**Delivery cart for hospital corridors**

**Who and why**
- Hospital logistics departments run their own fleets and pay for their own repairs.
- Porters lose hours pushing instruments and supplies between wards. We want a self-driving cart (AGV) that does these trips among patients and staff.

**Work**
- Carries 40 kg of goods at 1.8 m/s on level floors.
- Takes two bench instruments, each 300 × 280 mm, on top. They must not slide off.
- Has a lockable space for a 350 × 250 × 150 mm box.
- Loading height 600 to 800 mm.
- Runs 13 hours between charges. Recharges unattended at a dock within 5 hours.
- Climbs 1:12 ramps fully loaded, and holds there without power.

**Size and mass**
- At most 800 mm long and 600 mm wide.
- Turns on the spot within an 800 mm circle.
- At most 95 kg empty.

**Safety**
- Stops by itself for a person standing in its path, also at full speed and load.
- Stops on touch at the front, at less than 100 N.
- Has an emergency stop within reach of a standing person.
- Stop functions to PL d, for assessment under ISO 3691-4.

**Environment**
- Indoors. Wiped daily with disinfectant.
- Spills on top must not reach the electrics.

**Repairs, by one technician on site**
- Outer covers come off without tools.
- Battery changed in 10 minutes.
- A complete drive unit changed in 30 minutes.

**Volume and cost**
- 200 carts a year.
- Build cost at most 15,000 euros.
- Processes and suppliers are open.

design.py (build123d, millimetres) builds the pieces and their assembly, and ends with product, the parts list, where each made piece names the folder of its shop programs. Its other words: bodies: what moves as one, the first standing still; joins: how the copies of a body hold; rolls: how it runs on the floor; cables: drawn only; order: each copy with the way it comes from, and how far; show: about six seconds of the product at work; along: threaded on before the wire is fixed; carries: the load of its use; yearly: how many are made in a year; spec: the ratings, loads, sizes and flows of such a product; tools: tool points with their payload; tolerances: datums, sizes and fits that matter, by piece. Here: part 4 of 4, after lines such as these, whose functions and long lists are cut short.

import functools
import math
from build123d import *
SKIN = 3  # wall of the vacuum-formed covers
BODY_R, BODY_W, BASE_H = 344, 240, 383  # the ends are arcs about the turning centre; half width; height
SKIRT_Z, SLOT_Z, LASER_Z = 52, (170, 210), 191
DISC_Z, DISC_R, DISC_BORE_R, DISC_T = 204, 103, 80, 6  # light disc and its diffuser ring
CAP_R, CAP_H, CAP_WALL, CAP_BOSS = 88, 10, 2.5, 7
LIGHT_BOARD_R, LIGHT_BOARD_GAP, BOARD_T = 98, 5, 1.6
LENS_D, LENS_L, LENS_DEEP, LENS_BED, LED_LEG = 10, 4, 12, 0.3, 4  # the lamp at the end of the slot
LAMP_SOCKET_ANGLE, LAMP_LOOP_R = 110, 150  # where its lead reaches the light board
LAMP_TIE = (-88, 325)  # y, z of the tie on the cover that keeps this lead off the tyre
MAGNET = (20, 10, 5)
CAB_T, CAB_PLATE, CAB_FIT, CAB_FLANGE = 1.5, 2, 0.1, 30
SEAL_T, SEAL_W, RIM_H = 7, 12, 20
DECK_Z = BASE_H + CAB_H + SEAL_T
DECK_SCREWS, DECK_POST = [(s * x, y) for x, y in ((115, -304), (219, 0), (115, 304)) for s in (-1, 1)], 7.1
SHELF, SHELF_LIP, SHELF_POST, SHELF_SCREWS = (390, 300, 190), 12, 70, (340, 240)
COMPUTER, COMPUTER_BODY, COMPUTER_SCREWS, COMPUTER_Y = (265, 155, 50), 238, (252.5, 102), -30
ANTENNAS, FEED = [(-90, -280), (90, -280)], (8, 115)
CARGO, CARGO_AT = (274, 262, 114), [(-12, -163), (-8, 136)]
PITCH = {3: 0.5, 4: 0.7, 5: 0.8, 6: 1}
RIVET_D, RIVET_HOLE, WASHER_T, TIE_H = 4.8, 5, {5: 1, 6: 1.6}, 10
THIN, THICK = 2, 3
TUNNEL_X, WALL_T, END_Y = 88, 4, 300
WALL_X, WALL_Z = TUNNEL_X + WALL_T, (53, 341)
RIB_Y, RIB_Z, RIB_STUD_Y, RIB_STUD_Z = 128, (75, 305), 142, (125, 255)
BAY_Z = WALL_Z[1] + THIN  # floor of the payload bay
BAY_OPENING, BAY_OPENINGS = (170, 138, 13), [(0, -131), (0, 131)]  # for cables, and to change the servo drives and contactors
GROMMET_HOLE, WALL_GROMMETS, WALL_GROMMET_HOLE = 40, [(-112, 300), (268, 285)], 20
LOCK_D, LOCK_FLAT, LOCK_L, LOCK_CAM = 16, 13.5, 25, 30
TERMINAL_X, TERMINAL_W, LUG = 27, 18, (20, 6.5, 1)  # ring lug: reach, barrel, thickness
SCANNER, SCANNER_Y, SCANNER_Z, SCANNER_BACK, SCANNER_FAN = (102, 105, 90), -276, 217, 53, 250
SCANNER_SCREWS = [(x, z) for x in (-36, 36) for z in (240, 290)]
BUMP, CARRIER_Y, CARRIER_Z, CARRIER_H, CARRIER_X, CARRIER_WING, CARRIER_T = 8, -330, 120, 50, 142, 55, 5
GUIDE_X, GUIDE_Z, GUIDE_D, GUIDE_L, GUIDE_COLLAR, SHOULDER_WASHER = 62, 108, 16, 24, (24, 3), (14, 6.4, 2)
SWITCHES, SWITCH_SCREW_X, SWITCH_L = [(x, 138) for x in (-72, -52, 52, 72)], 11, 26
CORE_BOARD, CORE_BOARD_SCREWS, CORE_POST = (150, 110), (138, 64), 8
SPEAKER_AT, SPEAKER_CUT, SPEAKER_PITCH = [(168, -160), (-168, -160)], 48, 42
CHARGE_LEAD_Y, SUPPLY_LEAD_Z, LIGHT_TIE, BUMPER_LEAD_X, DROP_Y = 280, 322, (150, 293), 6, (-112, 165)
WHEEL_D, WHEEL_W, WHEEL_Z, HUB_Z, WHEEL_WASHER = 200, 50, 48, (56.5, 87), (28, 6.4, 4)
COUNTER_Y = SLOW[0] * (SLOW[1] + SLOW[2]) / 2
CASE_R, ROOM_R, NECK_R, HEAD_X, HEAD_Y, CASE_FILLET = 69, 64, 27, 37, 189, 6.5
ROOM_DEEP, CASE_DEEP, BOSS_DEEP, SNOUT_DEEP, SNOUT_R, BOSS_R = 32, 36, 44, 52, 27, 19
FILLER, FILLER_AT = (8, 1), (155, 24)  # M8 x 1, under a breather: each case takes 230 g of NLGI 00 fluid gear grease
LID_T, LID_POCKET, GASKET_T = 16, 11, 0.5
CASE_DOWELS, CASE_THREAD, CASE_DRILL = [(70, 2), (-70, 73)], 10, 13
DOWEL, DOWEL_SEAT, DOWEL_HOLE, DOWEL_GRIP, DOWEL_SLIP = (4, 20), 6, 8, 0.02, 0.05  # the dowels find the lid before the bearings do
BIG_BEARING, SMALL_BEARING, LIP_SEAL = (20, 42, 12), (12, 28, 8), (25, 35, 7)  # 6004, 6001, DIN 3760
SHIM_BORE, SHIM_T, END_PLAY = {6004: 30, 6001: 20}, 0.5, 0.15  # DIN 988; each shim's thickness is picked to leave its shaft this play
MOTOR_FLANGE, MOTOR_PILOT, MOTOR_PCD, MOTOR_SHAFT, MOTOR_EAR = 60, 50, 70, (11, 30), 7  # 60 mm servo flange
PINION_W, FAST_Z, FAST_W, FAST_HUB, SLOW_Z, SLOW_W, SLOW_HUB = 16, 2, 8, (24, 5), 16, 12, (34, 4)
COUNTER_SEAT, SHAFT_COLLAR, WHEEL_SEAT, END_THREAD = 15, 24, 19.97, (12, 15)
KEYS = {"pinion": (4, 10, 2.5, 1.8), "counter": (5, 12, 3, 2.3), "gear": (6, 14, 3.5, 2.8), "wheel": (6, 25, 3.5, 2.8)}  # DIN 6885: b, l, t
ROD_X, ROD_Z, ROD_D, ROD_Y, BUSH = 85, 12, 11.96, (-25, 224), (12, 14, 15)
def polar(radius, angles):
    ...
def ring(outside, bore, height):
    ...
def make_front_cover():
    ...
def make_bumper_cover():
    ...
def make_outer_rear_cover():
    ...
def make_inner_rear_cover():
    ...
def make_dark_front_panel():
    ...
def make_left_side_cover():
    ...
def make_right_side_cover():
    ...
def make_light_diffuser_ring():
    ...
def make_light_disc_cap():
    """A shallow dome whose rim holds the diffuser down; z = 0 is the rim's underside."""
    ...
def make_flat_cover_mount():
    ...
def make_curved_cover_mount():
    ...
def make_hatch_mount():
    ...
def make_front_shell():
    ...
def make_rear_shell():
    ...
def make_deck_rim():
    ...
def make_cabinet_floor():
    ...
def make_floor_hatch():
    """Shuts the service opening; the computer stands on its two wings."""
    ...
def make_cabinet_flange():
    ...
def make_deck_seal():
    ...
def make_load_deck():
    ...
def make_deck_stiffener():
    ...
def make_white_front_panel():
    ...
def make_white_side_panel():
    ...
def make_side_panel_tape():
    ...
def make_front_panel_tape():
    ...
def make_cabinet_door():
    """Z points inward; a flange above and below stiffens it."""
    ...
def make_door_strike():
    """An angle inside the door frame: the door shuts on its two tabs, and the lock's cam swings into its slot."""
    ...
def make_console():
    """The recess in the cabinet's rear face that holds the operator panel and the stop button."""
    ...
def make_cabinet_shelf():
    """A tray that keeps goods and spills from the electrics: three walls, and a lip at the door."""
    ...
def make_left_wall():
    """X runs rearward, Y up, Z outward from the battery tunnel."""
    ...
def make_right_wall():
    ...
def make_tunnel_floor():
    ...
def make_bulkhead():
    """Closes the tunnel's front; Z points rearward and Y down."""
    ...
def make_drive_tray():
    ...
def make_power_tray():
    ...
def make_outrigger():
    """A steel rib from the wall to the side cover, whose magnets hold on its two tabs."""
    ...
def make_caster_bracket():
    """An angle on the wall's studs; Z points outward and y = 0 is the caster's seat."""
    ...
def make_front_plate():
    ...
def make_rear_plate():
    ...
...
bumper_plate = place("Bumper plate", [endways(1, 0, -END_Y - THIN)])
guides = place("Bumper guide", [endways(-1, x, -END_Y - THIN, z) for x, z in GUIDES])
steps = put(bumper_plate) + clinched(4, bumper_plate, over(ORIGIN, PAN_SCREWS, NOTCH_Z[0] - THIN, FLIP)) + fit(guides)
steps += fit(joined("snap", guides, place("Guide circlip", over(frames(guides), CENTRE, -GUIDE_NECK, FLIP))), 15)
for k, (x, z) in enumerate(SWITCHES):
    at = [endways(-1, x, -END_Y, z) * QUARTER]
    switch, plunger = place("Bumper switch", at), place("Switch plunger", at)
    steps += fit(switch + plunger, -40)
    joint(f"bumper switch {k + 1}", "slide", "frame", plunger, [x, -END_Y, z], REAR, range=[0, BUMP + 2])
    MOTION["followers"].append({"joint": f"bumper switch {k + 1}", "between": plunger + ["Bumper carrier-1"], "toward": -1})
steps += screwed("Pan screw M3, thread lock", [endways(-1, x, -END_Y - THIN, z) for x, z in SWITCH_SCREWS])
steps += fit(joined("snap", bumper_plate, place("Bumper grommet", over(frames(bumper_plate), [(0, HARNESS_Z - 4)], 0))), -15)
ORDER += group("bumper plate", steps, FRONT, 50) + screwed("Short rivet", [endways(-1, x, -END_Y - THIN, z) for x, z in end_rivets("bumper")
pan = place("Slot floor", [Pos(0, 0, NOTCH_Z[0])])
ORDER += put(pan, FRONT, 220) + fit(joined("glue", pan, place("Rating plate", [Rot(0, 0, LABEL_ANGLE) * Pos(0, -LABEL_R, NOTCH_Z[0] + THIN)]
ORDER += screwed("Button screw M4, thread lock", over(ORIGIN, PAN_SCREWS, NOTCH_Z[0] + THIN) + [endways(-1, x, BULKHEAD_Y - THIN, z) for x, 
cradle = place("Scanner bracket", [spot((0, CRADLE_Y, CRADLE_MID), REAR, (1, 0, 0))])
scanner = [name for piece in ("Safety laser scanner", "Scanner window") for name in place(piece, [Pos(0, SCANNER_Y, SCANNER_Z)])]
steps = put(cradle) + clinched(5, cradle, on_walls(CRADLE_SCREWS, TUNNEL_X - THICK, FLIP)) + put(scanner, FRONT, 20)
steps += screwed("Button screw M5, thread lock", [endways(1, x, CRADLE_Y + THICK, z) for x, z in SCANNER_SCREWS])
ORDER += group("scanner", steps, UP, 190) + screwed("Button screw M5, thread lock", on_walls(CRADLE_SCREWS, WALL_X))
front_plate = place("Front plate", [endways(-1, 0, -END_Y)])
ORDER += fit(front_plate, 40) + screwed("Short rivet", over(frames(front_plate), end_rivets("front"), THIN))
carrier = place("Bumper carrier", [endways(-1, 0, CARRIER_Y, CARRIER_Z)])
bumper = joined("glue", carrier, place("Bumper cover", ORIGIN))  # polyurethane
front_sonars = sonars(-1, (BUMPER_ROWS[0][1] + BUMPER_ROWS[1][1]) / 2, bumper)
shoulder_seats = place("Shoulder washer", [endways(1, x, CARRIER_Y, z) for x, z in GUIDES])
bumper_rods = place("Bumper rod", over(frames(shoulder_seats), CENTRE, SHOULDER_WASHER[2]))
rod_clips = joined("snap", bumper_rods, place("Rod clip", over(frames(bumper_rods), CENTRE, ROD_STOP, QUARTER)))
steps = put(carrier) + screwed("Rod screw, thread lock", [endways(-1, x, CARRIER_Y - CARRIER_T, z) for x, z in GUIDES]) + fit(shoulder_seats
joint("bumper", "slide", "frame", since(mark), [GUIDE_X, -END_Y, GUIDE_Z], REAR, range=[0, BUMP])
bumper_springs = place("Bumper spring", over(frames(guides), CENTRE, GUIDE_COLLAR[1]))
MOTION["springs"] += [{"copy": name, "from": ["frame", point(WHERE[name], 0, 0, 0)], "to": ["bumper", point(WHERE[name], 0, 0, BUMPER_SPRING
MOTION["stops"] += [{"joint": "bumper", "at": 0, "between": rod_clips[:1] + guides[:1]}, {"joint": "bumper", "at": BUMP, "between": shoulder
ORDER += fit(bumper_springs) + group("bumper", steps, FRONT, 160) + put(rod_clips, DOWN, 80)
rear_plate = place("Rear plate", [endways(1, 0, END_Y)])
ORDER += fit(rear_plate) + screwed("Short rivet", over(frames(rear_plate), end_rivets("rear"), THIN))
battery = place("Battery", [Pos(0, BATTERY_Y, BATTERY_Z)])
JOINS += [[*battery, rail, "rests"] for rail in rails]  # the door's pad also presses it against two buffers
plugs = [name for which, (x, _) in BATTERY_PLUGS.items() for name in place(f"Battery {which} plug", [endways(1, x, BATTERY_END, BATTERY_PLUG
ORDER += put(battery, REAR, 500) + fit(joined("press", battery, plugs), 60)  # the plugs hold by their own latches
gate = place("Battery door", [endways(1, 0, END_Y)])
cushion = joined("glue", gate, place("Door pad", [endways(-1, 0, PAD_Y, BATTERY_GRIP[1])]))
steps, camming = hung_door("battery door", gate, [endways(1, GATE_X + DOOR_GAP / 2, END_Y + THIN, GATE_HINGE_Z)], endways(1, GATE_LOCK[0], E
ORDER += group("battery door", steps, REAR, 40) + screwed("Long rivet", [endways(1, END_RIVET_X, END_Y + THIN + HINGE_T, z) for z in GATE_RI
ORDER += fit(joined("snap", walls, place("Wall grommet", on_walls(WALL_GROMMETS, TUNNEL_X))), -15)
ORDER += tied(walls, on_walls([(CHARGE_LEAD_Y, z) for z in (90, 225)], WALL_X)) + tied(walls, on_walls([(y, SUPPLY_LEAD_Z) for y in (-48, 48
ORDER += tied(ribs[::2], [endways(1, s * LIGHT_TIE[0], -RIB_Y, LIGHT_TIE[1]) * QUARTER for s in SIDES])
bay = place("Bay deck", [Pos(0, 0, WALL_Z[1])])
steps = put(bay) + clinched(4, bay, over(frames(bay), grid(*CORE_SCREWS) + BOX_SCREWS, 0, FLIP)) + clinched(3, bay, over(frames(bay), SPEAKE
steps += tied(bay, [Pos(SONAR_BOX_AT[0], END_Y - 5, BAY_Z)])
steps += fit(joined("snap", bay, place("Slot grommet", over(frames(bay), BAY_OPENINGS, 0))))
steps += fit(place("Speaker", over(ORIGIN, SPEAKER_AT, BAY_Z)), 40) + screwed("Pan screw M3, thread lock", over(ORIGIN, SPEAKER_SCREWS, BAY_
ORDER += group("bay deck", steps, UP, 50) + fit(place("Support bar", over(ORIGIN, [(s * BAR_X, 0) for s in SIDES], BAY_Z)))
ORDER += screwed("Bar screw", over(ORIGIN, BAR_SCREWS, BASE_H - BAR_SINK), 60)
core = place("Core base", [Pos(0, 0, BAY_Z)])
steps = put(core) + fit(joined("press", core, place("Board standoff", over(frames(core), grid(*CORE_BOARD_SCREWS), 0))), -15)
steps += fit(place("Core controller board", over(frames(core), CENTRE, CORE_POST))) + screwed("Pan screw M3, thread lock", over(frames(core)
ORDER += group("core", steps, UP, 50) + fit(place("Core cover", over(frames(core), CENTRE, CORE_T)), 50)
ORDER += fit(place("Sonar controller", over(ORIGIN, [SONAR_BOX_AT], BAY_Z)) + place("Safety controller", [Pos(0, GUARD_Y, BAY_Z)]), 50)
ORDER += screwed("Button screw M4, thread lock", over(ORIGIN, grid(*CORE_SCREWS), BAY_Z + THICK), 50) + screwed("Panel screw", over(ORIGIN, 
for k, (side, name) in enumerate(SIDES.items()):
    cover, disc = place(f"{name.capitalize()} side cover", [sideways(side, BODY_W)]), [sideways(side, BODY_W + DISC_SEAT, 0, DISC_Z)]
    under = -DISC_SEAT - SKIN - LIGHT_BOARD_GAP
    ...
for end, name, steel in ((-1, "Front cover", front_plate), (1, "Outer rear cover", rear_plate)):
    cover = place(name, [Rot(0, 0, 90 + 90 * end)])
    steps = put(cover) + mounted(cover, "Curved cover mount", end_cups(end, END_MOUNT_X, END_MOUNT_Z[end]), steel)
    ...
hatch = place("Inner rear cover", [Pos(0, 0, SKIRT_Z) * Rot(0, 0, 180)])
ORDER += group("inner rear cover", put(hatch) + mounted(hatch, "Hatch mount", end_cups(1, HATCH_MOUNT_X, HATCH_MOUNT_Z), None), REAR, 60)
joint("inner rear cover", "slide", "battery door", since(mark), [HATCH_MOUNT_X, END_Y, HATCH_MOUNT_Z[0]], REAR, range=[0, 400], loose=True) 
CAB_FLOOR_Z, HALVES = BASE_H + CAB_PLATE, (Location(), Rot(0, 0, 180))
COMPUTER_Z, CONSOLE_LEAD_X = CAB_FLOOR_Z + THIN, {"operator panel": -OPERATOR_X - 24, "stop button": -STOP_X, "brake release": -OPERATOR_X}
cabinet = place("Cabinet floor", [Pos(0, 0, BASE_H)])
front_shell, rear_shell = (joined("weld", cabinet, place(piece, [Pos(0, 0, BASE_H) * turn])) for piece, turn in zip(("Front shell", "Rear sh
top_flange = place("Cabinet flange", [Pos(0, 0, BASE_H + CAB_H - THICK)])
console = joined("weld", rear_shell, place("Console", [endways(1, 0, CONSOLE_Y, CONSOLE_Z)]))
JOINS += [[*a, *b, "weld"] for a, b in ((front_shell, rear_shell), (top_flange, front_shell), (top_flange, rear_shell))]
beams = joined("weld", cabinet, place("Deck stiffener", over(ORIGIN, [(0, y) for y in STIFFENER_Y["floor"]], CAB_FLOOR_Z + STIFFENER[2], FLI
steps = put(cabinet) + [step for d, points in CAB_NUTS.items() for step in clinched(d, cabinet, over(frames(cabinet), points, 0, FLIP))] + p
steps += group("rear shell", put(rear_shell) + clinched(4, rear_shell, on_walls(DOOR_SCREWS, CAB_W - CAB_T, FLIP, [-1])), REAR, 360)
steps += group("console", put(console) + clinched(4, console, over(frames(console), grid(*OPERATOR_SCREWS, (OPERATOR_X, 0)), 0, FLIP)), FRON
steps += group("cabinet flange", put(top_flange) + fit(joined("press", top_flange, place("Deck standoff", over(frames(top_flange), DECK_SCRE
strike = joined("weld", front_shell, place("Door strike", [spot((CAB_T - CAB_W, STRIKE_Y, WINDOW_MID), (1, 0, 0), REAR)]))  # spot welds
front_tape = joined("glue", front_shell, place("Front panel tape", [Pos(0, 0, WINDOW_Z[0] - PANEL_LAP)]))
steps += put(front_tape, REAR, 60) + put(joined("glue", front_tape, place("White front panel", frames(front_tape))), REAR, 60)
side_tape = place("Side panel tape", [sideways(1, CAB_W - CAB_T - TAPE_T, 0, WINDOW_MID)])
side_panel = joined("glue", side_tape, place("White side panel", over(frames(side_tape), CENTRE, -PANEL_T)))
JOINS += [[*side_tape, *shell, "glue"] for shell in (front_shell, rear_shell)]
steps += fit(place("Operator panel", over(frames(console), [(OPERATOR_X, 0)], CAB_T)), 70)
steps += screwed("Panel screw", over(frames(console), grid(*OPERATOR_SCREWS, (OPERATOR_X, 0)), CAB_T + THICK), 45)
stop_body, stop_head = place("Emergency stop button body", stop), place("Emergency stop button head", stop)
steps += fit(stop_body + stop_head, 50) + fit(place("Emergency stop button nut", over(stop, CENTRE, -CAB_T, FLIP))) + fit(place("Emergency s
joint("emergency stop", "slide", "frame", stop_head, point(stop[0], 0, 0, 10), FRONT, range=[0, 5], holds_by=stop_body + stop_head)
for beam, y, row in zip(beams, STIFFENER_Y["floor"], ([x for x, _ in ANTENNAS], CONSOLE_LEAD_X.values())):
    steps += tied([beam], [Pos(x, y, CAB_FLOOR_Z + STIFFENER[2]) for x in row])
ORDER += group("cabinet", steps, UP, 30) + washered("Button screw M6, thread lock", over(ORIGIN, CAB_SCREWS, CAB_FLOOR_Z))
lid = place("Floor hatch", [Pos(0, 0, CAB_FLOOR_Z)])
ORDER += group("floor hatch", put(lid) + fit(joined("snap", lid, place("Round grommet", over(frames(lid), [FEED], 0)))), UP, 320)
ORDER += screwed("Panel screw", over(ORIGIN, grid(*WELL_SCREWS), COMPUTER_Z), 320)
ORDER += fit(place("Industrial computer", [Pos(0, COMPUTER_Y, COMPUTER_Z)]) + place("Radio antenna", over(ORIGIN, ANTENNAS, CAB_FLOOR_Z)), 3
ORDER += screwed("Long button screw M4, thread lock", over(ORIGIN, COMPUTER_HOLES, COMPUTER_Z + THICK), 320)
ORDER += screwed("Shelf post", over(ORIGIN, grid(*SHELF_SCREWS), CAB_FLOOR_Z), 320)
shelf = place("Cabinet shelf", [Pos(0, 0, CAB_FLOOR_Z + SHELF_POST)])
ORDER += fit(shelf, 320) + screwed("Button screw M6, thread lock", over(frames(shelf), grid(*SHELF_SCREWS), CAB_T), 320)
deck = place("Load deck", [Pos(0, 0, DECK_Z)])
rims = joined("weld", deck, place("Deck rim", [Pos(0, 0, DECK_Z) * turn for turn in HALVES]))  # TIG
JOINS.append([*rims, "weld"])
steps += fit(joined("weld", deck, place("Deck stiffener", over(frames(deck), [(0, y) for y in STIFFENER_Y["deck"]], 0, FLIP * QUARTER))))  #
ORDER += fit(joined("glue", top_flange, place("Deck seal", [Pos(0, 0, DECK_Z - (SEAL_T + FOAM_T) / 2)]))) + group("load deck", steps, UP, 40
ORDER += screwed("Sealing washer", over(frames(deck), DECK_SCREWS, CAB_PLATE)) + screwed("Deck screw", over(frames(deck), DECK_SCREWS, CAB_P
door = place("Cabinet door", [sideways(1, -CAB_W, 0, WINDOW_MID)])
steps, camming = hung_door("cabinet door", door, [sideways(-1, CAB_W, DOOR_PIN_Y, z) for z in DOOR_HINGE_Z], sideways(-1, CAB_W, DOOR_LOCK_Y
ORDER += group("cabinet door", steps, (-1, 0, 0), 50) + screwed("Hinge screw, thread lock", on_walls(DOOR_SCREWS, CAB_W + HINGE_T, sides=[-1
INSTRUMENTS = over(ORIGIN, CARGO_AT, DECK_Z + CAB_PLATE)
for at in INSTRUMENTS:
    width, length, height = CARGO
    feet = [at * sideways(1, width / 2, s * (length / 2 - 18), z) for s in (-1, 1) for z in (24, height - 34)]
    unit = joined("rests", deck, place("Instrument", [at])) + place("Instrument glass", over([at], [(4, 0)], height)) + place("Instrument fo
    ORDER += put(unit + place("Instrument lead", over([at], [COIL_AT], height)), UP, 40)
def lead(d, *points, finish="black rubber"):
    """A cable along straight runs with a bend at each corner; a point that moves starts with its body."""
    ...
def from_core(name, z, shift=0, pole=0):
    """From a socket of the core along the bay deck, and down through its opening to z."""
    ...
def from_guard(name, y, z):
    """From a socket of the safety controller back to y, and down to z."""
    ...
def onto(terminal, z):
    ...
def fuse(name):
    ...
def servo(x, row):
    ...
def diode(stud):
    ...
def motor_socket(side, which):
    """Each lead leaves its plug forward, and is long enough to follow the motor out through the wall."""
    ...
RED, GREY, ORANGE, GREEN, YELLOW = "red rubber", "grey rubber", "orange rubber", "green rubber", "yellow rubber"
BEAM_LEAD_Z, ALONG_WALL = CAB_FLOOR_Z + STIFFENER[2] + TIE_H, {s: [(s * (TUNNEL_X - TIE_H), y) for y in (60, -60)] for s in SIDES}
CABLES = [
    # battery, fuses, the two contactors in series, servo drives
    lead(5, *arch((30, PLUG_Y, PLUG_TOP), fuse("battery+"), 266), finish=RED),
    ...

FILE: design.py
for side, name in SIDES.items():
    (light_y, light_z), (charge_y, charge_z) = WALL_GROMMETS
    lamp, plug_x = point(WHERE[f"Slot lamp-{1 + (side < 0)}"], 0, 0, -LED_LEG), BODY_W - SKIN - LIGHT_BOARD_GAP + 2.2
    lamp_loop, lamp_socket = (point(sideways(side, plug_x, 0, DISC_Z), *polar(r, [LAMP_SOCKET_ANGLE])[0], 0) for r in (LAMP_LOOP_R, LIGHT_BOARD_R))
    antenna_x, antenna_y = side * abs(ANTENNAS[0][0]), ANTENNAS[0][1]
    lug, riser = WHERE[lugs[side < 0]], (side * (WALL_X + TIE_H), CHARGE_LEAD_Y)
    inside = [(-5, 250, charge_z), *onto(diode(-1), charge_z)] if side > 0 else onto(fuse("charge-"), charge_z)
    CABLES += [
        lead(7, *onto(servo(side * 62, "motor"), MOTOR_LEAD_Z)[::-1], motor_socket(side, "power"), finish=ORANGE),
        lead(5, *onto(servo(side * 40, "motor"), MOTOR_LEAD_Z)[::-1], (side * 14, -125, MOTOR_LEAD_Z), motor_socket(side, "encoder"), finish=GREEN),
        lead(4, *from_guard(f"{name} brake", -100, MOTOR_LEAD_Z), motor_socket(side, "brake")),
        lead(4, *from_guard(f"{name} drive", -150, 315), *onto(servo(side * 52, "bus"), 315), finish=YELLOW),
        lead(2, lamp, (lamp[0], LAMP_TIE[0], LASER_Z), (side * (BODY_W - SKIN - TIE_H), LAMP_TIE[0], lamp_loop[2]), lamp_loop, lamp_socket),
        lead(4, *from_core(f"{name} light", light_z - 3, 2), (side * 110, light_y + 2, light_z - 3),
             *((side * (LIGHT_TIE[0] + x), TIE_H - RIB_Y, LIGHT_TIE[1]) for x in (-15, 28)), (side * 190, -60, 250), (side * 195, 0, 330),
             *onto((side * plug_x, 0, DISC_Z + LIGHT_BOARD_R), 330)),
        lead(3, *from_core(f"{name} speaker", light_z + 3, -2), (side * 115, light_y - 2, light_z + 3), (side * SPEAKER_AT[0][0], light_y - 2, BAY_Z - 22),
             (side * SPEAKER_AT[0][0], SPEAKER_AT[0][1] + 20, BAY_Z - 22)),
        lead(4, point(lug, LUG[0], 0, 3), point(lug, LUG[0] + 9, 0, 3), (*riser, CONTACT_Z + 3), (*riser, 240), (side * 116, charge_y, charge_z), (side * 70, charge_y, charge_z),
             *inside, finish=RED if side > 0 else "black rubber"),
        lead(3, (antenna_x, COMPUTER_Y - COMPUTER[1] / 2, COMPUTER_Z + 7), (antenna_x, -140, COMPUTER_Z + 7), (antenna_x, -190, BEAM_LEAD_Z),
             (antenna_x, antenna_y + 22, BEAM_LEAD_Z), (antenna_x, antenna_y + 10, CAB_FLOOR_Z + 19)),
    ]
for at, loop in zip(INSTRUMENTS, ([((60, -45, 122), (1, -1, 0)), ((150, -100, 105), (1, 0, -1)), ((176, -100, 55), DOWN)], [((48, 60, 130), UP), ((118, 85, 190), (1, 0, 0)), ((184, 30, 72), (0, -0.4, -1))])):
    path = [*loop, ((CARGO[0] / 2, -85, 22), (-1, 0, 0))]
    CABLES.append({"d": 7, "finish": "black rubber", "through": [["frame", point(at, *p), to] for p, to in path]})


if __name__ == "__main__":
    assembly = Compound(children=[
        *copies("Front cover", make_front_cover()),  # Front cover
        *copies("Bumper cover", make_bumper_cover()),  # Bumper cover
        *copies("Left side cover", make_left_side_cover()),  # Left side cover
        *copies("Right side cover", make_right_side_cover()),  # Right side cover
        *copies("Outer rear cover", make_outer_rear_cover()),  # Outer rear cover
        *copies("Inner rear cover", make_inner_rear_cover()),  # Inner rear cover
        *copies("Dark front panel", make_dark_front_panel()),  # Dark front panel
        *copies("Light diffuser ring", make_light_diffuser_ring()),  # Light diffuser ring
        *copies("Light disc cap", make_light_disc_cap()),  # Light disc cap
        *copies("Light board", make_light_board()),  # Light board
        *copies("Flat cover mount", make_flat_cover_mount()),  # Flat cover mount
        *copies("Curved cover mount", make_curved_cover_mount()),  # Curved cover mount
        *copies("Hatch mount", make_hatch_mount()),  # Hatch mount
        *copies("Front shell", make_front_shell()),  # Front shell
        *copies("Rear shell", make_rear_shell()),  # Rear shell
        *copies("Cabinet floor", make_cabinet_floor()),  # Cabinet floor

        *copies("Floor hatch", make_floor_hatch()),  # Floor hatch
        *copies("Cabinet flange", make_cabinet_flange()),  # Cabinet flange
        *copies("Console", make_console()),  # Console
        *copies("Door strike", make_door_strike()),  # Door strike
        *copies("Cabinet door", make_cabinet_door()),  # Cabinet door
        *copies("White front panel", make_white_front_panel()),  # White front panel
        *copies("White side panel", make_white_side_panel()),  # White side panel
        *copies("Cabinet shelf", make_cabinet_shelf()),  # Cabinet shelf
        *copies("Deck seal", make_deck_seal()),  # Deck seal
        *copies("Load deck", make_load_deck()),  # Load deck
        *copies("Deck rim", make_deck_rim()),  # Deck rim
        *copies("Deck stiffener", make_deck_stiffener()),  # Deck stiffener
        *copies("Tunnel floor", make_tunnel_floor()),  # Tunnel floor
        *copies("Left wall", make_left_wall()),  # Left wall
        *copies("Right wall", make_right_wall()),  # Right wall
        *copies("Bulkhead", make_bulkhead()),  # Bulkhead
        *copies("Drive tray", make_drive_tray()),  # Drive tray
        *copies("Power tray", make_power_tray()),  # Power tray
        *copies("Bay deck", make_bay_deck()),  # Bay deck
        *copies("Support bar", make_support_bar()),  # Support bar
        *copies("Caster bracket", make_caster_bracket()),  # Caster bracket
        *copies("Outrigger", make_outrigger()),  # Outrigger
        *copies("Front plate", make_front_plate()),  # Front plate
        *copies("Rear plate", make_rear_plate()),  # Rear plate
        *copies("Battery door", make_battery_door()),  # Battery door
        *copies("Door pad", make_door_pad()),  # Door pad
        *copies("Battery rail", make_battery_rail()),  # Battery rail
        *copies("Contact block", make_contact_block()),  # Contact block
        *copies("Charging contact", make_charging_contact()),  # Charging contact
        *copies("Slot floor", make_slot_floor()),  # Slot floor
        *copies("Scanner bracket", make_scanner_bracket()),  # Scanner bracket
        *copies("Bumper plate", make_bumper_plate()),  # Bumper plate
        *copies("Bumper carrier", make_bumper_carrier()),  # Bumper carrier
        *copies("Bumper guide", make_bumper_guide()),  # Bumper guide
        *copies("Bumper rod", make_bumper_rod()),  # Bumper rod
        *copies("Bumper slide", make_bumper_slide()),  # Bumper slide
        *copies("Bumper spring", make_bumper_spring()),  # Bumper spring
        *copies("Core base", make_core_base()),  # Core base
        *copies("Core cover", make_core_cover()),  # Core cover
        *copies("Core controller board", make_core_controller_board()),  # Core controller board
        *copies("Drive hanger", make_drive_hanger()),  # Drive hanger
        *copies("Hanger foot", make_hanger_foot()),  # Hanger foot
        *copies("Gear case", make_gear_case()),  # Gear case
        *copies("Gear lid", make_gear_lid()),  # Gear lid
        *copies("Gear gasket", make_gear_gasket()),  # Gear gasket
        *copies("Motor pinion", make_motor_pinion()),  # Motor pinion
        *copies("Counter gear", make_counter_gear()),  # Counter gear
        *copies("Countershaft", make_countershaft()),  # Countershaft
        *copies("Output gear", make_output_gear()),  # Output gear
        *copies("Wheel shaft", make_wheel_shaft()),  # Wheel shaft
        *copies("Gear spacer", make_gear_spacer()),  # Gear spacer
        *copies("Guide rod", make_guide_rod()),  # Guide rod
        *copies("Wheel spring", make_wheel_spring()),  # Wheel spring
        *copies("Droop ring", make_droop_ring()),  # Droop ring
        *copies("Motor stator", make_motor_stator()),  # Motor stator
        *copies("Motor rotor", make_motor_rotor()),  # Motor rotor
        *copies("Motor brake", make_motor_brake()),  # Motor brake
        *copies("Motor encoder", make_motor_encoder()),  # Motor encoder
        *copies("Drive wheel hub", make_wheel_hub()),  # Drive wheel hub
        *copies("Drive wheel tyre", make_wheel_tyre()),  # Drive wheel tyre
        *copies("Bearing 6004 inner ring", bearing_ring(BIG_BEARING, True)),  # Bearing 6004 inner ring
        *copies("Bearing 6004 outer ring", bearing_ring(BIG_BEARING, False)),  # Bearing 6004 outer ring
        *copies("Bearing 6001 inner ring", bearing_ring(SMALL_BEARING, True)),  # Bearing 6001 inner ring
        *copies("Bearing 6001 outer ring", bearing_ring(SMALL_BEARING, False)),  # Bearing 6001 outer ring
        *copies("Bearing 6004 shim", ring(BIG_BEARING[1], SHIM_BORE[6004], SHIM_T)),  # Bearing 6004 shim
        *copies("Bearing 6001 shim", ring(SMALL_BEARING[1], SHIM_BORE[6001], SHIM_T)),  # Bearing 6001 shim
        *copies("Lip seal", make_lip_seal()),  # Lip seal
        *copies("Seal sleeve", make_seal_sleeve()),  # Seal sleeve
        *copies("Breather plug", make_breather_plug()),  # Breather plug
        *copies("Guide bush", ring(BUSH[1] + PRESS, BUSH[0], BUSH[2])),  # Guide bush
        *copies("Pinion key", parallel_key("pinion")),  # Pinion key
        *copies("Counter key", parallel_key("counter")),  # Counter key
        *copies("Gear key", parallel_key("gear")),  # Gear key
        *copies("Wheel key", parallel_key("wheel")),  # Wheel key
        *copies("Rod clip", make_rod_clip()),  # Rod clip
        *copies("Guide circlip", circlip(GUIDE_GROOVE[0], 18.8, 1)),  # Guide circlip
        *copies("Caster plate", make_caster_plate()),  # Caster plate
        *copies("Caster fork", make_caster_fork()),  # Caster fork
        *copies("Caster wheel", make_caster_wheel()),  # Caster wheel
        *copies("Battery", make_battery()),  # Battery
        *copies("Battery power plug", battery_plug("power")),  # Battery power plug
        *copies("Battery data plug", battery_plug("data")),  # Battery data plug
        *copies("Servo drive", make_servo_drive()),  # Servo drive
        *copies("Drive contactor", make_contactor()),  # Drive contactor
        *copies("Fuse block", make_fuse_block()),  # Fuse block
        *copies("Charge diode", make_charge_diode()),  # Charge diode
        *copies("Precharge resistor", make_precharge_resistor()),  # Precharge resistor
        *copies("Ring lug", make_ring_lug()),  # Ring lug
        *copies("Cable tie mount", make_tie_mount()),  # Cable tie mount
        *copies("Safety laser scanner", make_scanner()),  # Safety laser scanner
        *copies("Scanner window", make_scanner_window()),  # Scanner window
        *copies("Sonar", make_sonar()),  # Sonar
        *copies("Sonar controller", make_sonar_controller()),  # Sonar controller
        *copies("Safety controller", make_safety_controller()),  # Safety controller
        *copies("Bumper switch", make_bumper_switch()),  # Bumper switch
        *copies("Switch plunger", make_switch_plunger()),  # Switch plunger
        *copies("Speaker", make_speaker()),  # Speaker
        *copies("Industrial computer", make_computer()),  # Industrial computer
        *copies("Radio antenna", make_antenna()),  # Radio antenna
        *copies("Operator panel", make_operator_panel()),  # Operator panel
        *copies("Emergency stop button body", make_stop_button_body()),  # Emergency stop button body
        *copies("Emergency stop button head", make_stop_button_head()),  # Emergency stop button head
        *copies("Emergency stop button nut", ring(29, 22, 6)),  # Emergency stop button nut
        *copies("Emergency stop button contacts", make_stop_button_contacts()),  # Emergency stop button contacts
        *copies("Lock barrel", make_lock_barrel()),  # Lock barrel
        *copies("Lock plug", make_lock_plug()),  # Lock plug
        *copies("Lock cam", make_lock_cam()),  # Lock cam
        *copies("Lock cam screw", make_cam_screw()),  # Lock cam screw
        *copies("Lock nut", make_lock_nut()),  # Lock nut
        *copies("Hinge fixed leaf", hinge_leaf(-1)),  # Hinge fixed leaf
        *copies("Hinge moving leaf", hinge_leaf(1)),  # Hinge moving leaf
        *copies("Front panel tape", make_front_panel_tape()),  # Front panel tape
        *copies("Side panel tape", make_side_panel_tape()),  # Side panel tape
        *copies("Cover magnet", ring(*MAGNET)),  # Cover magnet
        *copies("Slot lens", make_slot_lens()),  # Slot lens
        *copies("Slot lamp", make_slot_lamp()),  # Slot lamp
        *copies("Rating plate", make_rating_plate()),  # Rating plate
        *copies("Rubber buffer", make_rubber_buffer()),  # Rubber buffer
        *copies("Round grommet", grommet(GROMMET_HOLE, GROMMET_HOLE, THIN)),  # Round grommet
        *copies("Wall grommet", make_wall_grommet()),  # Wall grommet
        *copies("Bumper grommet", grommet(WALL_GROMMET_HOLE, WALL_GROMMET_HOLE, THIN)),  # Bumper grommet
        *copies("Slot grommet", grommet(*BAY_OPENING[:2], THIN, BAY_OPENING[2])),  # Slot grommet
        *copies("Board spacer", ring(6, 3.2, LIGHT_BOARD_GAP)),  # Board spacer
        *copies("Short rivet", blind_rivet(WALL_T + THIN)),  # Short rivet
        *copies("Long rivet", blind_rivet(WALL_T + THICK)),  # Long rivet
        *copies("Jacking screw", make_jacking_screw()),  # Jacking screw
        *copies("Jacking nut", make_jacking_nut()),  # Jacking nut
        *copies("Wheel washer", ring(*WHEEL_WASHER)),  # Wheel washer
        *copies("Pinion washer", ring(16, 4.3, 1)),  # Pinion washer
        *copies("Shoulder washer", ring(*SHOULDER_WASHER)),  # Shoulder washer
        *copies("Shelf post", make_shelf_post()),  # Shelf post
        *copies("Sealing washer", ring(10, 5.3, WASHER_T[5])),  # Sealing washer
        *copies("Washer M6", ring(12, 6.4, WASHER_T[6])),  # Washer M6
        *copies("Lock nut M4", lock_nut(4)),  # Lock nut M4
        *copies("Lock nut M6", lock_nut(6)),  # Lock nut M6
        *copies("Clinch nut M3", clinch_nut(3)),  # Clinch nut M3
        *copies("Clinch nut M4", clinch_nut(4)),  # Clinch nut M4
        *copies("Clinch nut M5", clinch_nut(5)),  # Clinch nut M5
        *copies("Clinch nut M6", clinch_nut(6)),  # Clinch nut M6
        *copies("Clinch stud M6", pin(6, 18)),  # Clinch stud M6
        *copies("Long clinch stud M6", pin(6, 20)),  # Long clinch stud M6
        *copies("Board standoff", ring(4.2, 3, CORE_POST)),  # Board standoff
        *copies("Deck standoff", ring(DECK_POST, 5, THICK + SEAL_T)),  # Deck standoff
        *copies("Case dowel", pin(*DOWEL, True)),  # Case dowel
        *copies("Button screw M4, thread lock", button_screw(4, 8)),  # Button screw M4, thread lock
        *copies("Long button screw M4, thread lock", button_screw(4, 12)),  # Long button screw M4, thread lock
        *copies("Button screw M5, thread lock", button_screw(5, 10)),  # Button screw M5, thread lock
        *copies("Button screw M6, thread lock", button_screw(6, 12)),  # Button screw M6, thread lock
        *copies("Panel screw", button_screw(4, 8)),  # Panel screw
        *copies("Rod screw, thread lock", button_screw(6, 16)),  # Rod screw, thread lock
        *copies("Deck screw", button_screw(5, 10)),  # Deck screw
        *copies("Block screw", button_screw(4, 12)),  # Block screw
        *copies("Hinge screw, thread lock", button_screw(4, 6)),  # Hinge screw, thread lock
        *copies("Caster screw, thread lock", button_screw(6, 10)),  # Caster screw, thread lock
        *copies("Pinion screw, thread lock", button_screw(4, 8)),  # Pinion screw, thread lock
        *copies("Wheel screw, thread lock", button_screw(6, 16)),  # Wheel screw, thread lock
        *copies("Lid screw", cap_screw(4, 25)),  # Lid screw
        *copies("Motor screw, thread lock", cap_screw(5, 16)),  # Motor screw, thread lock
        *copies("Bar screw", cap_screw(6, 45)),  # Bar screw
        *copies("Rail screw, thread lock", countersunk_screw(4, 12)),  # Rail screw, thread lock
        *copies("Terminal screw", countersunk_screw(4, 10)),  # Terminal screw
        *copies("Contact screw", countersunk_screw(3, 10)),  # Contact screw
        *copies("Pan screw M3, thread lock", pan_screw(3, 6)),  # Pan screw M3, thread lock
        *copies("Light disc screw", pan_screw(2.9, 16, True)),  # Light disc screw
        *copies("Instrument", make_instrument()),  # Instrument
        *copies("Instrument glass", make_instrument_glass()),  # Instrument glass
        *copies("Instrument foot", make_instrument_foot()),  # Instrument foot
        *copies("Instrument lead", make_instrument_lead()),  # Instrument lead
    ])


# ================================================================ product
def made(material, finish):
    return {"material": material, "finish": finish}


def bought(name, material, finish, grams, *threads):
    return {"bought": name, "material": material, "finish": finish, "grams": grams, **({"threads": threads} if threads else {})}


def thread(d, start, end, male=False, pitch=None):
    return {"male": male, "d": d, "pitch": pitch or PITCH[d], "from": start, "to": end}


def key(which):
    b, length = KEYS[which][:2]
    return bought(f"parallel key DIN6885 A {b} x {b} x {length}, steel C45", "steel C45", "bright steel", round(0.007 * b * b * length, 1))


def housing_limits(z, way):
    """The dowel holes, and the shoulders of the two bearing seats that run from z that way."""
    dowels = [{"at": [x, y, 3 * way], "size": "H7", "position": 0.03} for x, y in CASE_DOWELS]
    shoulders = [{"at": [d / 2 - 1.5, y, z + way * width], "place": 0.05} for y, (_, d, width) in ((0, BIG_BEARING), (COUNTER_Y, SMALL_BEARING))]
    return {"general": "ISO 2768-mK", "datums": [[0, 2 - CASE_R, 0], [0, 0, z + 6 * way]], "features": dowels + shoulders}


def length_limit(radius, z0, z1):
    """The length between two faces that lie in a shaft's end play."""
    return {"general": "ISO 2768-mK", "datums": [[-radius, 0, z0]], "features": [{"at": [-radius, 0, z1], "place": 0.05}]}


def cargo(material, finish, grams):
    return {**bought("bench instrument, carried as cargo", material, finish, grams), "prop": True}


WHITE = "white plastic"
STAINLESS, PLATED_STEEL, GEAR_STEEL = ("stainless steel 304", "brushed stainless steel"), ("mild steel S235", "zinc steel"), ("case-hardening steel 16MnCr5", "steel")
SHEET_ALUMINIUM, BAR_ALUMINIUM = ("aluminium 5052-H32", "aluminium"), ("aluminium 6061-T6", "aluminium")
MOTOR = "brushless servo motor 24 V 200 W, 0.55 N m at 3500 rpm, 60 flange, with shaft seal, Hall sensors, 1000-line encoder and spring-applied brake 1 N m"
WHEEL = "drive wheel 200 x 50, foam-filled non-marking tyre, keyed bore 20"
CASTER = "swivel castor, top plate 72 x 62, 75 x 25 conductive rubber, trail 25, double ball race, 60 kg"
LASER = "safety laser scanner 24 V 6 W, 250 degrees, 15 m, two safety outputs, four field sets on two input pairs, CAN, Ethernet"
SWITCH = "plunger limit switch 24 V 3 A, normally closed, gold contacts, spring return, 10 mm travel"
STOP = "emergency stop button 22 mm, 40 mm head, twist release, 2 NC, with yellow disc"
LOCK = "quarter-turn cylinder lock M16 x 25 with a screw-on 30 mm cam, keyed alike"
HINGE = "stainless hinge 80 x 42 x 1, one leaf to weld on"
PIECES = {
    "Front cover": made("ABS", WHITE),
    "Bumper cover": made("ABS", WHITE),
    "Left side cover": made("ABS", WHITE),
    "Right side cover": made("ABS", WHITE),
    "Outer rear cover": made("ABS", WHITE),
    "Inner rear cover": made("ABS", WHITE),
    "Dark front panel": made("PC", "#46504e plastic"),
    "Light diffuser ring": made("acrylic", "#38b8ff plastic"),  # opal, and blue only while it is lit
    "Light disc cap": made("ABS", WHITE),
    "Light board": made("FR4", "white"),
    "Flat cover mount": made("ABS", WHITE),
    "Curved cover mount": made("ABS", WHITE),
    "Hatch mount": made("ABS", WHITE),
    "Front shell": made(*STAINLESS),
    "Rear shell": made(*STAINLESS),
    "Cabinet floor": made(*STAINLESS),
    "Floor hatch": made(*SHEET_ALUMINIUM),
    "Cabinet flange": made(*STAINLESS),
    "Console": made(*STAINLESS),
    "Door strike": made(*STAINLESS),
    "Cabinet door": made(STAINLESS[0], "white paint"),
    "White front panel": made("acrylic", WHITE),
    "White side panel": made("acrylic", WHITE),
    "Cabinet shelf": made(*SHEET_ALUMINIUM),
    "Deck seal": made("foam", "black rubber"),
    "Load deck": made(*STAINLESS),
    "Deck rim": made(*STAINLESS),
    "Deck stiffener": made(*STAINLESS),
    "Tunnel floor": made(*SHEET_ALUMINIUM),
    "Left wall": made(*SHEET_ALUMINIUM),
    "Right wall": made(*SHEET_ALUMINIUM),
    "Bulkhead": made(*SHEET_ALUMINIUM),
    "Drive tray": made(*SHEET_ALUMINIUM),
    "Power tray": made(*SHEET_ALUMINIUM),
    "Bay deck": made(*SHEET_ALUMINIUM),
    "Support bar": made(*BAR_ALUMINIUM),
    "Caster bracket": made(*PLATED_STEEL),
    "Outrigger": made(*PLATED_STEEL),
    "Front plate": made(*PLATED_STEEL),
    "Rear plate": made(*PLATED_STEEL),
    "Battery door": made("stainless steel 430", STAINLESS[1]),
    "Door pad": made("foam", "black rubber"),
    "Battery rail": made("acetal (POM)", WHITE),
    "Contact block": made("acetal (POM)", "black plastic"),
    "Charging contact": made("copper", "nickel"),
    "Slot floor": made(SHEET_ALUMINIUM[0], "black paint"),
    "Scanner bracket": made(SHEET_ALUMINIUM[0], "black paint"),
    "Bumper plate": made(*PLATED_STEEL),
    "Bumper carrier": made(*SHEET_ALUMINIUM),
    "Bumper guide": made("phosphor bronze", "bronze"),
    "Bumper rod": made("stainless steel 303", "steel"),
    "Bumper slide": made("acetal (POM)", WHITE),
    "Bumper spring": made("spring steel", "steel"),
    "Core base": made(*SHEET_ALUMINIUM),
    "Core cover": made(*SHEET_ALUMINIUM),
    "Core controller board": made("FR4", "green"),
    "Drive hanger": made(*PLATED_STEEL),
    "Hanger foot": made(*PLATED_STEEL),
    "Gear case": made(*BAR_ALUMINIUM),
    "Gear lid": made(*BAR_ALUMINIUM),
    "Gear gasket": made("card", "dark green"),
    "Motor pinion": made(*GEAR_STEEL),
    "Counter gear": made(*GEAR_STEEL),
    "Countershaft": made(*GEAR_STEEL),
    "Output gear": made(*GEAR_STEEL),
    "Wheel shaft": made("alloy steel 42CrMo4", "steel"),
    "Gear spacer": made("free-cutting steel 11SMnPb30", "steel"),
    "Guide rod": made("hardened shaft steel", "steel"),
    "Wheel spring": made("spring steel", "steel"),
    "Droop ring": made("rubber NR", "black rubber"),
    "Motor stator": bought(MOTOR, "aluminium", "black paint", 620),
    "Motor rotor": bought(MOTOR, "steel", "steel", 280, thread(4, (0, 0, MOTOR_SHAFT[1] - 0.3), (0, 0, MOTOR_SHAFT[1] - 10))),
    "Motor brake": bought(MOTOR, "steel", "dark grey paint", 380),
    "Motor encoder": bought(MOTOR, "PA6", "black plastic", 70),
    "Drive wheel hub": bought(WHEEL, "aluminium", "aluminium", 800),
    "Drive wheel tyre": bought(WHEEL, "rubber", "grey rubber", 560),
    "Bearing 6004 inner ring": {"bought": "BEARING 6004"},
    "Bearing 6004 outer ring": {"bought": "BEARING 6004"},
    "Bearing 6001 inner ring": {"bought": "BEARING 6001"},
    "Bearing 6001 outer ring": {"bought": "BEARING 6001"},
    "Bearing 6004 shim": bought("shim ring 30 x 42 x 0.5, steel, DIN 988", "steel", "bright steel", 2.7),
    "Bearing 6001 shim": bought("shim ring 20 x 28 x 0.5, steel, DIN 988", "steel", "bright steel", 1.2),
    "Lip seal": bought("rotary shaft seal 25 x 35 x 7, type A, nbr", "rubber", "black rubber", 7),
    "Seal sleeve": bought("hardened inner ring IR 20 x 25 x 12.5, ground for a seal", "bearing steel 100Cr6", "steel", 17),
    "Breather plug": bought("gearbox breather plug M8 x 1", "brass", "brass", 11, thread(FILLER[0], (0, 0, 0), (0, 0, -8), True, FILLER[1])),
    "Guide bush": bought("wrapped composite bush 12 x 14 x 15", "mild steel strip with sintered bronze and PTFE lining", "tin-plated steel", 4.6),
    "Pinion key": key("pinion"),
    "Counter key": key("counter"),
    "Gear key": key("gear"),
    "Wheel key": key("wheel"),
    "Rod clip": bought("spring cotter for a 10 mm rod, 2 mm wire", "stainless steel", "steel", 2.7),
    "Guide circlip": bought("shaft circlip DIN 471 16 x 1, groove 15.2 x 1.1", "spring steel", "blackened steel", 0.8),
    "Caster plate": bought(CASTER, "zinc steel", "zinc steel", 140),
    "Caster fork": bought(CASTER, "zinc steel", "zinc steel", 195),
    "Caster wheel": bought(CASTER, "rubber", "grey rubber", 110),
    "Battery": bought("LiFePO4 battery pack 25.6 V 60 Ah with BMS protection, thermistor and CAN", "ABS", "black plastic", 19000),
    "Battery power plug": bought("keyed 2-pole power plug 50 A, right angle", "PC", "red plastic", 45),
    "Battery data plug": bought("keyed 4-pole data plug, right angle", "PC", "grey plastic", 15),
    "Servo drive": bought("servo driver module 18 to 36 V, 12 A, 30 A peak, CANopen, with separate logic supply, two-channel STO and encoder output", "aluminium", "dark blue paint", 290),
    "Drive contactor": bought("DC contactor 50 A, 24 V 3 W coil, with mirror contact", "PA6-GF30", "black plastic", 190),
    "Fuse block": bought("fuse block 32 V with bus bars: drives 40 A, charge 25 A, core 5 A, safety 5 A", "PBT-GF30", "black plastic", 260),
    "Charge diode": bought("ideal diode module 60 V 30 A", "aluminium", "black plastic", 70),
    "Precharge resistor": bought("aluminium-housed resistor 22 ohm, size HS25", "aluminium", "aluminium", 14),
    "Ring lug": bought("insulated crimp ring terminal M4, 4 to 6 mm2", "copper", "yellow plastic", 2),
    "Cable tie mount": bought("self-adhesive cable tie mount 19 x 19, with its tie", "PA6", "black plastic", 1.3),
    "Safety laser scanner": bought(LASER, "aluminium", "yellow paint", 1050, *(thread(5, (x, SCANNER_BACK, z - SCANNER_Z), (x, SCANNER_BACK - 9, z - SCANNER_Z)) for x, z in SCANNER_SCREWS)),
    "Scanner window": bought(LASER, "PC", "black plastic", 150),
    "Sonar": bought("ultrasonic sensor 40 kHz 12 V, 5 m, LIN bus, in an angled rubber sleeve", "rubber", "black rubber", 12),
    "Sonar controller": bought("8-channel sonar controller module 12 V 1 W, CAN", "ABS", "black plastic", 90),
    "Safety controller": bought("programmable safety controller module 24 V 5 W, PL d, two speed inputs, 2 A safe outputs, CAN, coded plugs", "PC", "yellow plastic", 400),
    "Bumper switch": bought(SWITCH, "PBT-GF30", "black plastic", 30, *(thread(3, (s * SWITCH_SCREW_X, 0, 0), (s * SWITCH_SCREW_X, 0, -6)) for s in SIDES)),
    "Switch plunger": bought(SWITCH, "stainless steel", "steel", 6),
    "Speaker": bought("full-range loudspeaker 52 x 52 x 32, 8 ohm, 5 W, with leads", "zinc steel", "black paint", 106),
    "Industrial computer": bought("fanless industrial computer 9 to 36 V 25 W, 265 x 155 x 50, with Ethernet and a CAN card", "aluminium", "dark grey paint", 1900),
    "Radio antenna": bought("Wi-Fi whip antenna on an M6 stud", "TPE", "black plastic", 45, thread(6, (0, 0, 0), (0, 0, -7), True)),
    "Operator panel": bought("operator panel 12 V 2 W with screen, on, off and brake release buttons and key switch, CAN", "ABS", "dark grey plastic", 240),
    "Emergency stop button body": bought(STOP, "PA6", "yellow plastic", 16, thread(22, (0, 0, -13), (0, 0, -0.5), True, 1.5)),
    "Emergency stop button head": bought(STOP, "PA6", "red plastic", 14),
    "Emergency stop button nut": bought(STOP, "PA6", "grey plastic", 4, thread(22, (0, 0, 0), (0, 0, 6), False, 1.5)),
    "Emergency stop button contacts": bought(STOP, "PA6", "grey plastic", 28),
    "Lock barrel": bought(LOCK, "zinc", "chrome", 16, thread(LOCK_D, (0, 0, 0), (0, 0, -LOCK_L), True, 1)),
    "Lock plug": bought(LOCK, "zinc", "chrome", 13, thread(4, (0, 0, CAM_SEAT - CAM_T + 0.2), (0, 0, CAM_SEAT + 8))),
    "Lock cam": bought(LOCK, "zinc steel", "zinc steel", 6.5),
    "Lock cam screw": bought(LOCK, "zinc steel", "zinc steel", 2, thread(4, (0, 0, 0), (0, 0, -8), True)),
    "Lock nut": bought(LOCK, "zinc steel", "zinc steel", 2.2, thread(LOCK_D, (0, 0, 0), (0, 0, -2.5), False, 1)),
    "Hinge fixed leaf": bought(HINGE, *STAINLESS, 20),
    "Hinge moving leaf": bought(HINGE, *STAINLESS, 15),
    "Front panel tape": bought("double-sided foam tape 12 x 0.8, 1.03 m", "foam", WHITE, 7),
    "Side panel tape": bought("double-sided foam tape 12 x 0.8, 1.07 m", "foam", WHITE, 7),
    "Cover magnet": bought("ring magnet 20 x 10 x 5, magnetised along, neodymium", "neodymium", "nickel", 8.8),
    "Slot lens": bought("diffuser lens for a 10 mm hole, with a 3 mm seat", "PC", "#bfe6ff plastic", 0.6),
    "Slot lamp": {"bought": "LED 3", "finish": "#38b8ff plastic"},
    "Rating plate": bought("self-adhesive rating plate 75 x 36", "aluminium", "aluminium", 3.6),
    "Rubber buffer": bought("rubber stop buffer 20 x 20 on an M6 stud", "rubber", "black rubber", 14, thread(6, (0, 0, 0), (0, 0, -8), True)),
    "Round grommet": bought("rubber grommet for a 40 mm hole, 2 mm panel", "rubber", "black rubber", 4),
    "Wall grommet": bought("rubber grommet for a 20 mm hole, 4 mm panel", "rubber", "black rubber", 2),
    "Bumper grommet": bought("rubber grommet for a 20 mm hole, 2 mm panel", "rubber", "black rubber", 1.5),
    "Slot grommet": bought("rubber grommet edging for a 170 x 138 opening, 2 mm panel", "rubber", "black rubber", 19),
    "Board spacer": bought("nylon spacer sleeve 3.2 x 6 x 5", "PA6", WHITE, 0.1),
    "Short rivet": {**bought("blind rivet ISO 15977 4.8 x 10, aluminium, set in 6 mm", "aluminium", "aluminium", 1.3), "set": True},
    "Long rivet": {**bought("blind rivet ISO 15977 4.8 x 12, aluminium, set in 7 mm", "aluminium", "aluminium", 1.4), "set": True},
    "Jacking screw": {"bought": "ISO4017 M6x40"},
    "Jacking nut": {"bought": "ISO4035 M6"},
    "Wheel washer": bought("thick shaft end washer 6.4 x 28 x 4", "zinc steel", "zinc steel", 18),
    "Pinion washer": bought("penny washer M4 x 16", "zinc steel", "zinc steel", 1.5),
    "Shoulder washer": bought("hardened thick washer 6.4 x 14 x 2, 45 HRC", "hardened steel C45", "blackened steel", 1.9),
    "Shelf post": bought("male-female hexagon standoff M6 x 70 + 10, 10 across flats, steel", "zinc steel", "zinc steel", 47,
                         thread(6, (0, 0, 0), (0, 0, -10), True), thread(6, (0, 0, SHELF_POST), (0, 0, SHELF_POST - END_THREAD[0]))),
    "Sealing washer": {"bought": "NYLON M5"},
    "Washer M6": {"bought": "ISO7089 M6"},
    "Lock nut M4": {"bought": "ISO10511 M4"},
    "Lock nut M6": {"bought": "ISO7040 M6"},
    "Clinch nut M3": {"bought": "CLINCH M3"},
    "Clinch nut M4": {"bought": "CLINCH M4"},
    "Clinch nut M5": {"bought": "CLINCH M5"},
    "Clinch nut M6": {"bought": "CLINCH M6"},
    "Clinch stud M6": {"bought": "STUD M6x18"},
    "Long clinch stud M6": {"bought": "STUD M6x20"},
    "Board standoff": {"bought": "STANDOFF M3x8"},
    "Deck standoff": {"bought": "STANDOFF M5x10"},
    "Case dowel": {"bought": "ISO2338 4x20"},
    "Button screw M4, thread lock": {"bought": "ISO7380 M4x8"},
    "Long button screw M4, thread lock": {"bought": "ISO7380 M4x12"},
    "Button screw M5, thread lock": {"bought": "ISO7380 M5x10"},
    "Button screw M6, thread lock": {"bought": "ISO7380 M6x12"},
    "Panel screw": {"bought": "ISO7380 M4x8"},
    "Rod screw, thread lock": {"bought": "ISO7380 M6x16"},
    "Deck screw": {"bought": "ISO7380 M5x10", **made(*STAINLESS)},
    "Block screw": {"bought": "ISO7380 M4x12"},
    "Hinge screw, thread lock": {"bought": "ISO7380 M4x6"},
    "Caster screw, thread lock": {"bought": "ISO7380 M6x10"},
    "Pinion screw, thread lock": {"bought": "ISO7380 M4x8"},
    "Wheel screw, thread lock": {"bought": "ISO7380 M6x16"},
    "Lid screw": {"bought": "ISO4762 M4x25"},
    "Motor screw, thread lock": {"bought": "ISO4762 M5x16"},
    "Bar screw": {"bought": "ISO4762 M6x45"},
    "Rail screw, thread lock": {"bought": "ISO10642 M4x12"},
    "Terminal screw": {"bought": "ISO10642 M4x10"},
    "Contact screw": {"bought": "ISO10642 M3x10"},
    "Pan screw M3, thread lock": {"bought": "ISO7045 M3x6"},
    "Light disc screw": {"bought": "TAPPING 2.9x16"},
    "Instrument": cargo("steel", "#e8e4cc paint", 3400),
    "Instrument glass": cargo("glass", "#59625f plastic", 150),
    "Instrument foot": cargo("rubber", "black rubber", 3),
    "Instrument lead": cargo("PVC", "black rubber", 300),
}

product = {
    "name": "Hospital delivery AGV",
    "yearly": 200,
    "pieces": {name: piece if "bought" in piece else {"folder": name.lower().replace(" ", "_"), **piece} for name, piece in PIECES.items()},
    "bodies": BODIES,
    "joins": JOINS,
    **MOTION,
    "rolls": {"along": FRONT, "wheels": [[f"{name} wheel", f"Drive wheel tyre-{k + 1}"] for k, name in enumerate(SIDES.values())] + [[f"{name} caster wheel", parts[2]] for name, parts in CASTERS.items()]},
    "tools": [{"on": deck[0], "at": [0, 0, DECK_Z + CAB_PLATE], "payload_kg": 40}],
    "tolerances": {"Gear case": housing_limits(ROOM_DEEP, 1), "Gear lid": housing_limits(-SHIM_ROOM, -1),
                   "Wheel shaft": length_limit(SHAFT_COLLAR / 2 - 1, *SHAFT_STEPS[1][1:]),
                   "Countershaft": length_limit(COUNTER_SEAT / 2 - 0.7, -GASKET_T, ROOM_DEEP),
                   "Output gear": length_limit(SLOW_HUB[0] / 2 - 2, 0, SLOW_W + SLOW_HUB[1])},
    "carries": [{"on": deck, "newtons": 400}],

    # Rails:
    #   battery 25.6 V, 50 A plug -> fuse block; the charging contacts feed it 15 A through a diode, which keeps them dead off the dock, and a 25 A fuse
    #   drive rail 25.6 V, 40 A fuse, 6 mm2 -> two contactors in series -> both servo drives (10 A rated, 20 A peak each)
    #     the first contactor charges the drives through 22 ohm (1.2 A), and the second bridges the resistor half a second later
    #   core rail 25.6 V, 5 A fuse, with its own return -> core board -> computer 1 A, scanner 0.25 A, the drives' logic and encoders 0.3 A
    #   safety rail 25.6 V, 5 A fuse, with its own return -> safety controller 0.2 A -> brakes 2 x 0.38 A, contactor coils 2 x 0.13 A
    #   12 V 1 A from the core board -> light boards and their slot lamps, sonar controller, operator panel; 5 V and 3.3 V for its logic and amplifier
    # Each motor: orange cable from its servo drive; encoder and Hall sensors: green cable to that drive; brake: its own safe output.
    # Data: one CAN bus through the core joins computer, safety controller, drives, battery, scanner, sonar controller and panel; the scans reach the computer on their own Ethernet lead.
    # Sonars: two chains on the sonar controller. Speakers: the core's amplifier. On the core, sockets of one kind have one pinout.
    # The safety controller stops the robot without the core's program; its yellow cables carry two test-pulsed channels each:
    #   scanner: a quick stop by the drives, watched against its ramp, then torque off (STO) and brakes; the contactors stay shut and the encoders alive
    #   bumper: two loops, each through one switch of each pair; torque off and brakes at once
    #   stop button, or any fault: torque off, brakes, and both contactors open; they shut again only on the on button, if both mirror contacts answered
    #   speed: encoder against Hall sensors of each wheel picks the scanner's field, 1.9 m long from 1.4 to 1.8 m/s, enough for a ramp down too
    #   direction: torque off and brakes when the mean of the two wheels runs backward
    #   brake release: while the panel's button is held it feeds both brakes with the torque off, also with the stop button pressed or the core dead
    # The panel's on button wakes the battery through its data cable; the off button reports to the core over CAN.
    "cables": CABLES,
    "order": ORDER,  # each lead is plugged in and tied before the cover or cabinet that hides it goes on
    "show": [{"light": True, "seconds": 0.4},
             {"move": {"roll": 600}, "seconds": 2},
             {"move": {"left suspension": 12, "right suspension": 12, "bumper": BUMP}, "seconds": 0.4},
             {"move": {"left suspension": 0, "right suspension": 0, "bumper": 0, "cabinet door lock": 90}, "seconds": 0.5},
             {"move": {"cabinet door": 90}, "seconds": 0.8},
             {"move": {"cabinet door": 0}, "seconds": 0.7},
             {"move": {"cabinet door lock": 0, **{f"{name} caster swivel": 180 for name in CASTERS}}, "seconds": 0.6},
             {"move": {"roll": 0}, "seconds": 1.6}],  # pushed back by hand, with the brakes released
    # 61 kg of platform with its battery and an estimated 19 kg of cabinet
    "spec": {"grams": 80000, "size": [2 * (BODY_W + CAP_H), 700, None], "volts": 25.6, "watts": 110, "run_hours": 13},
}
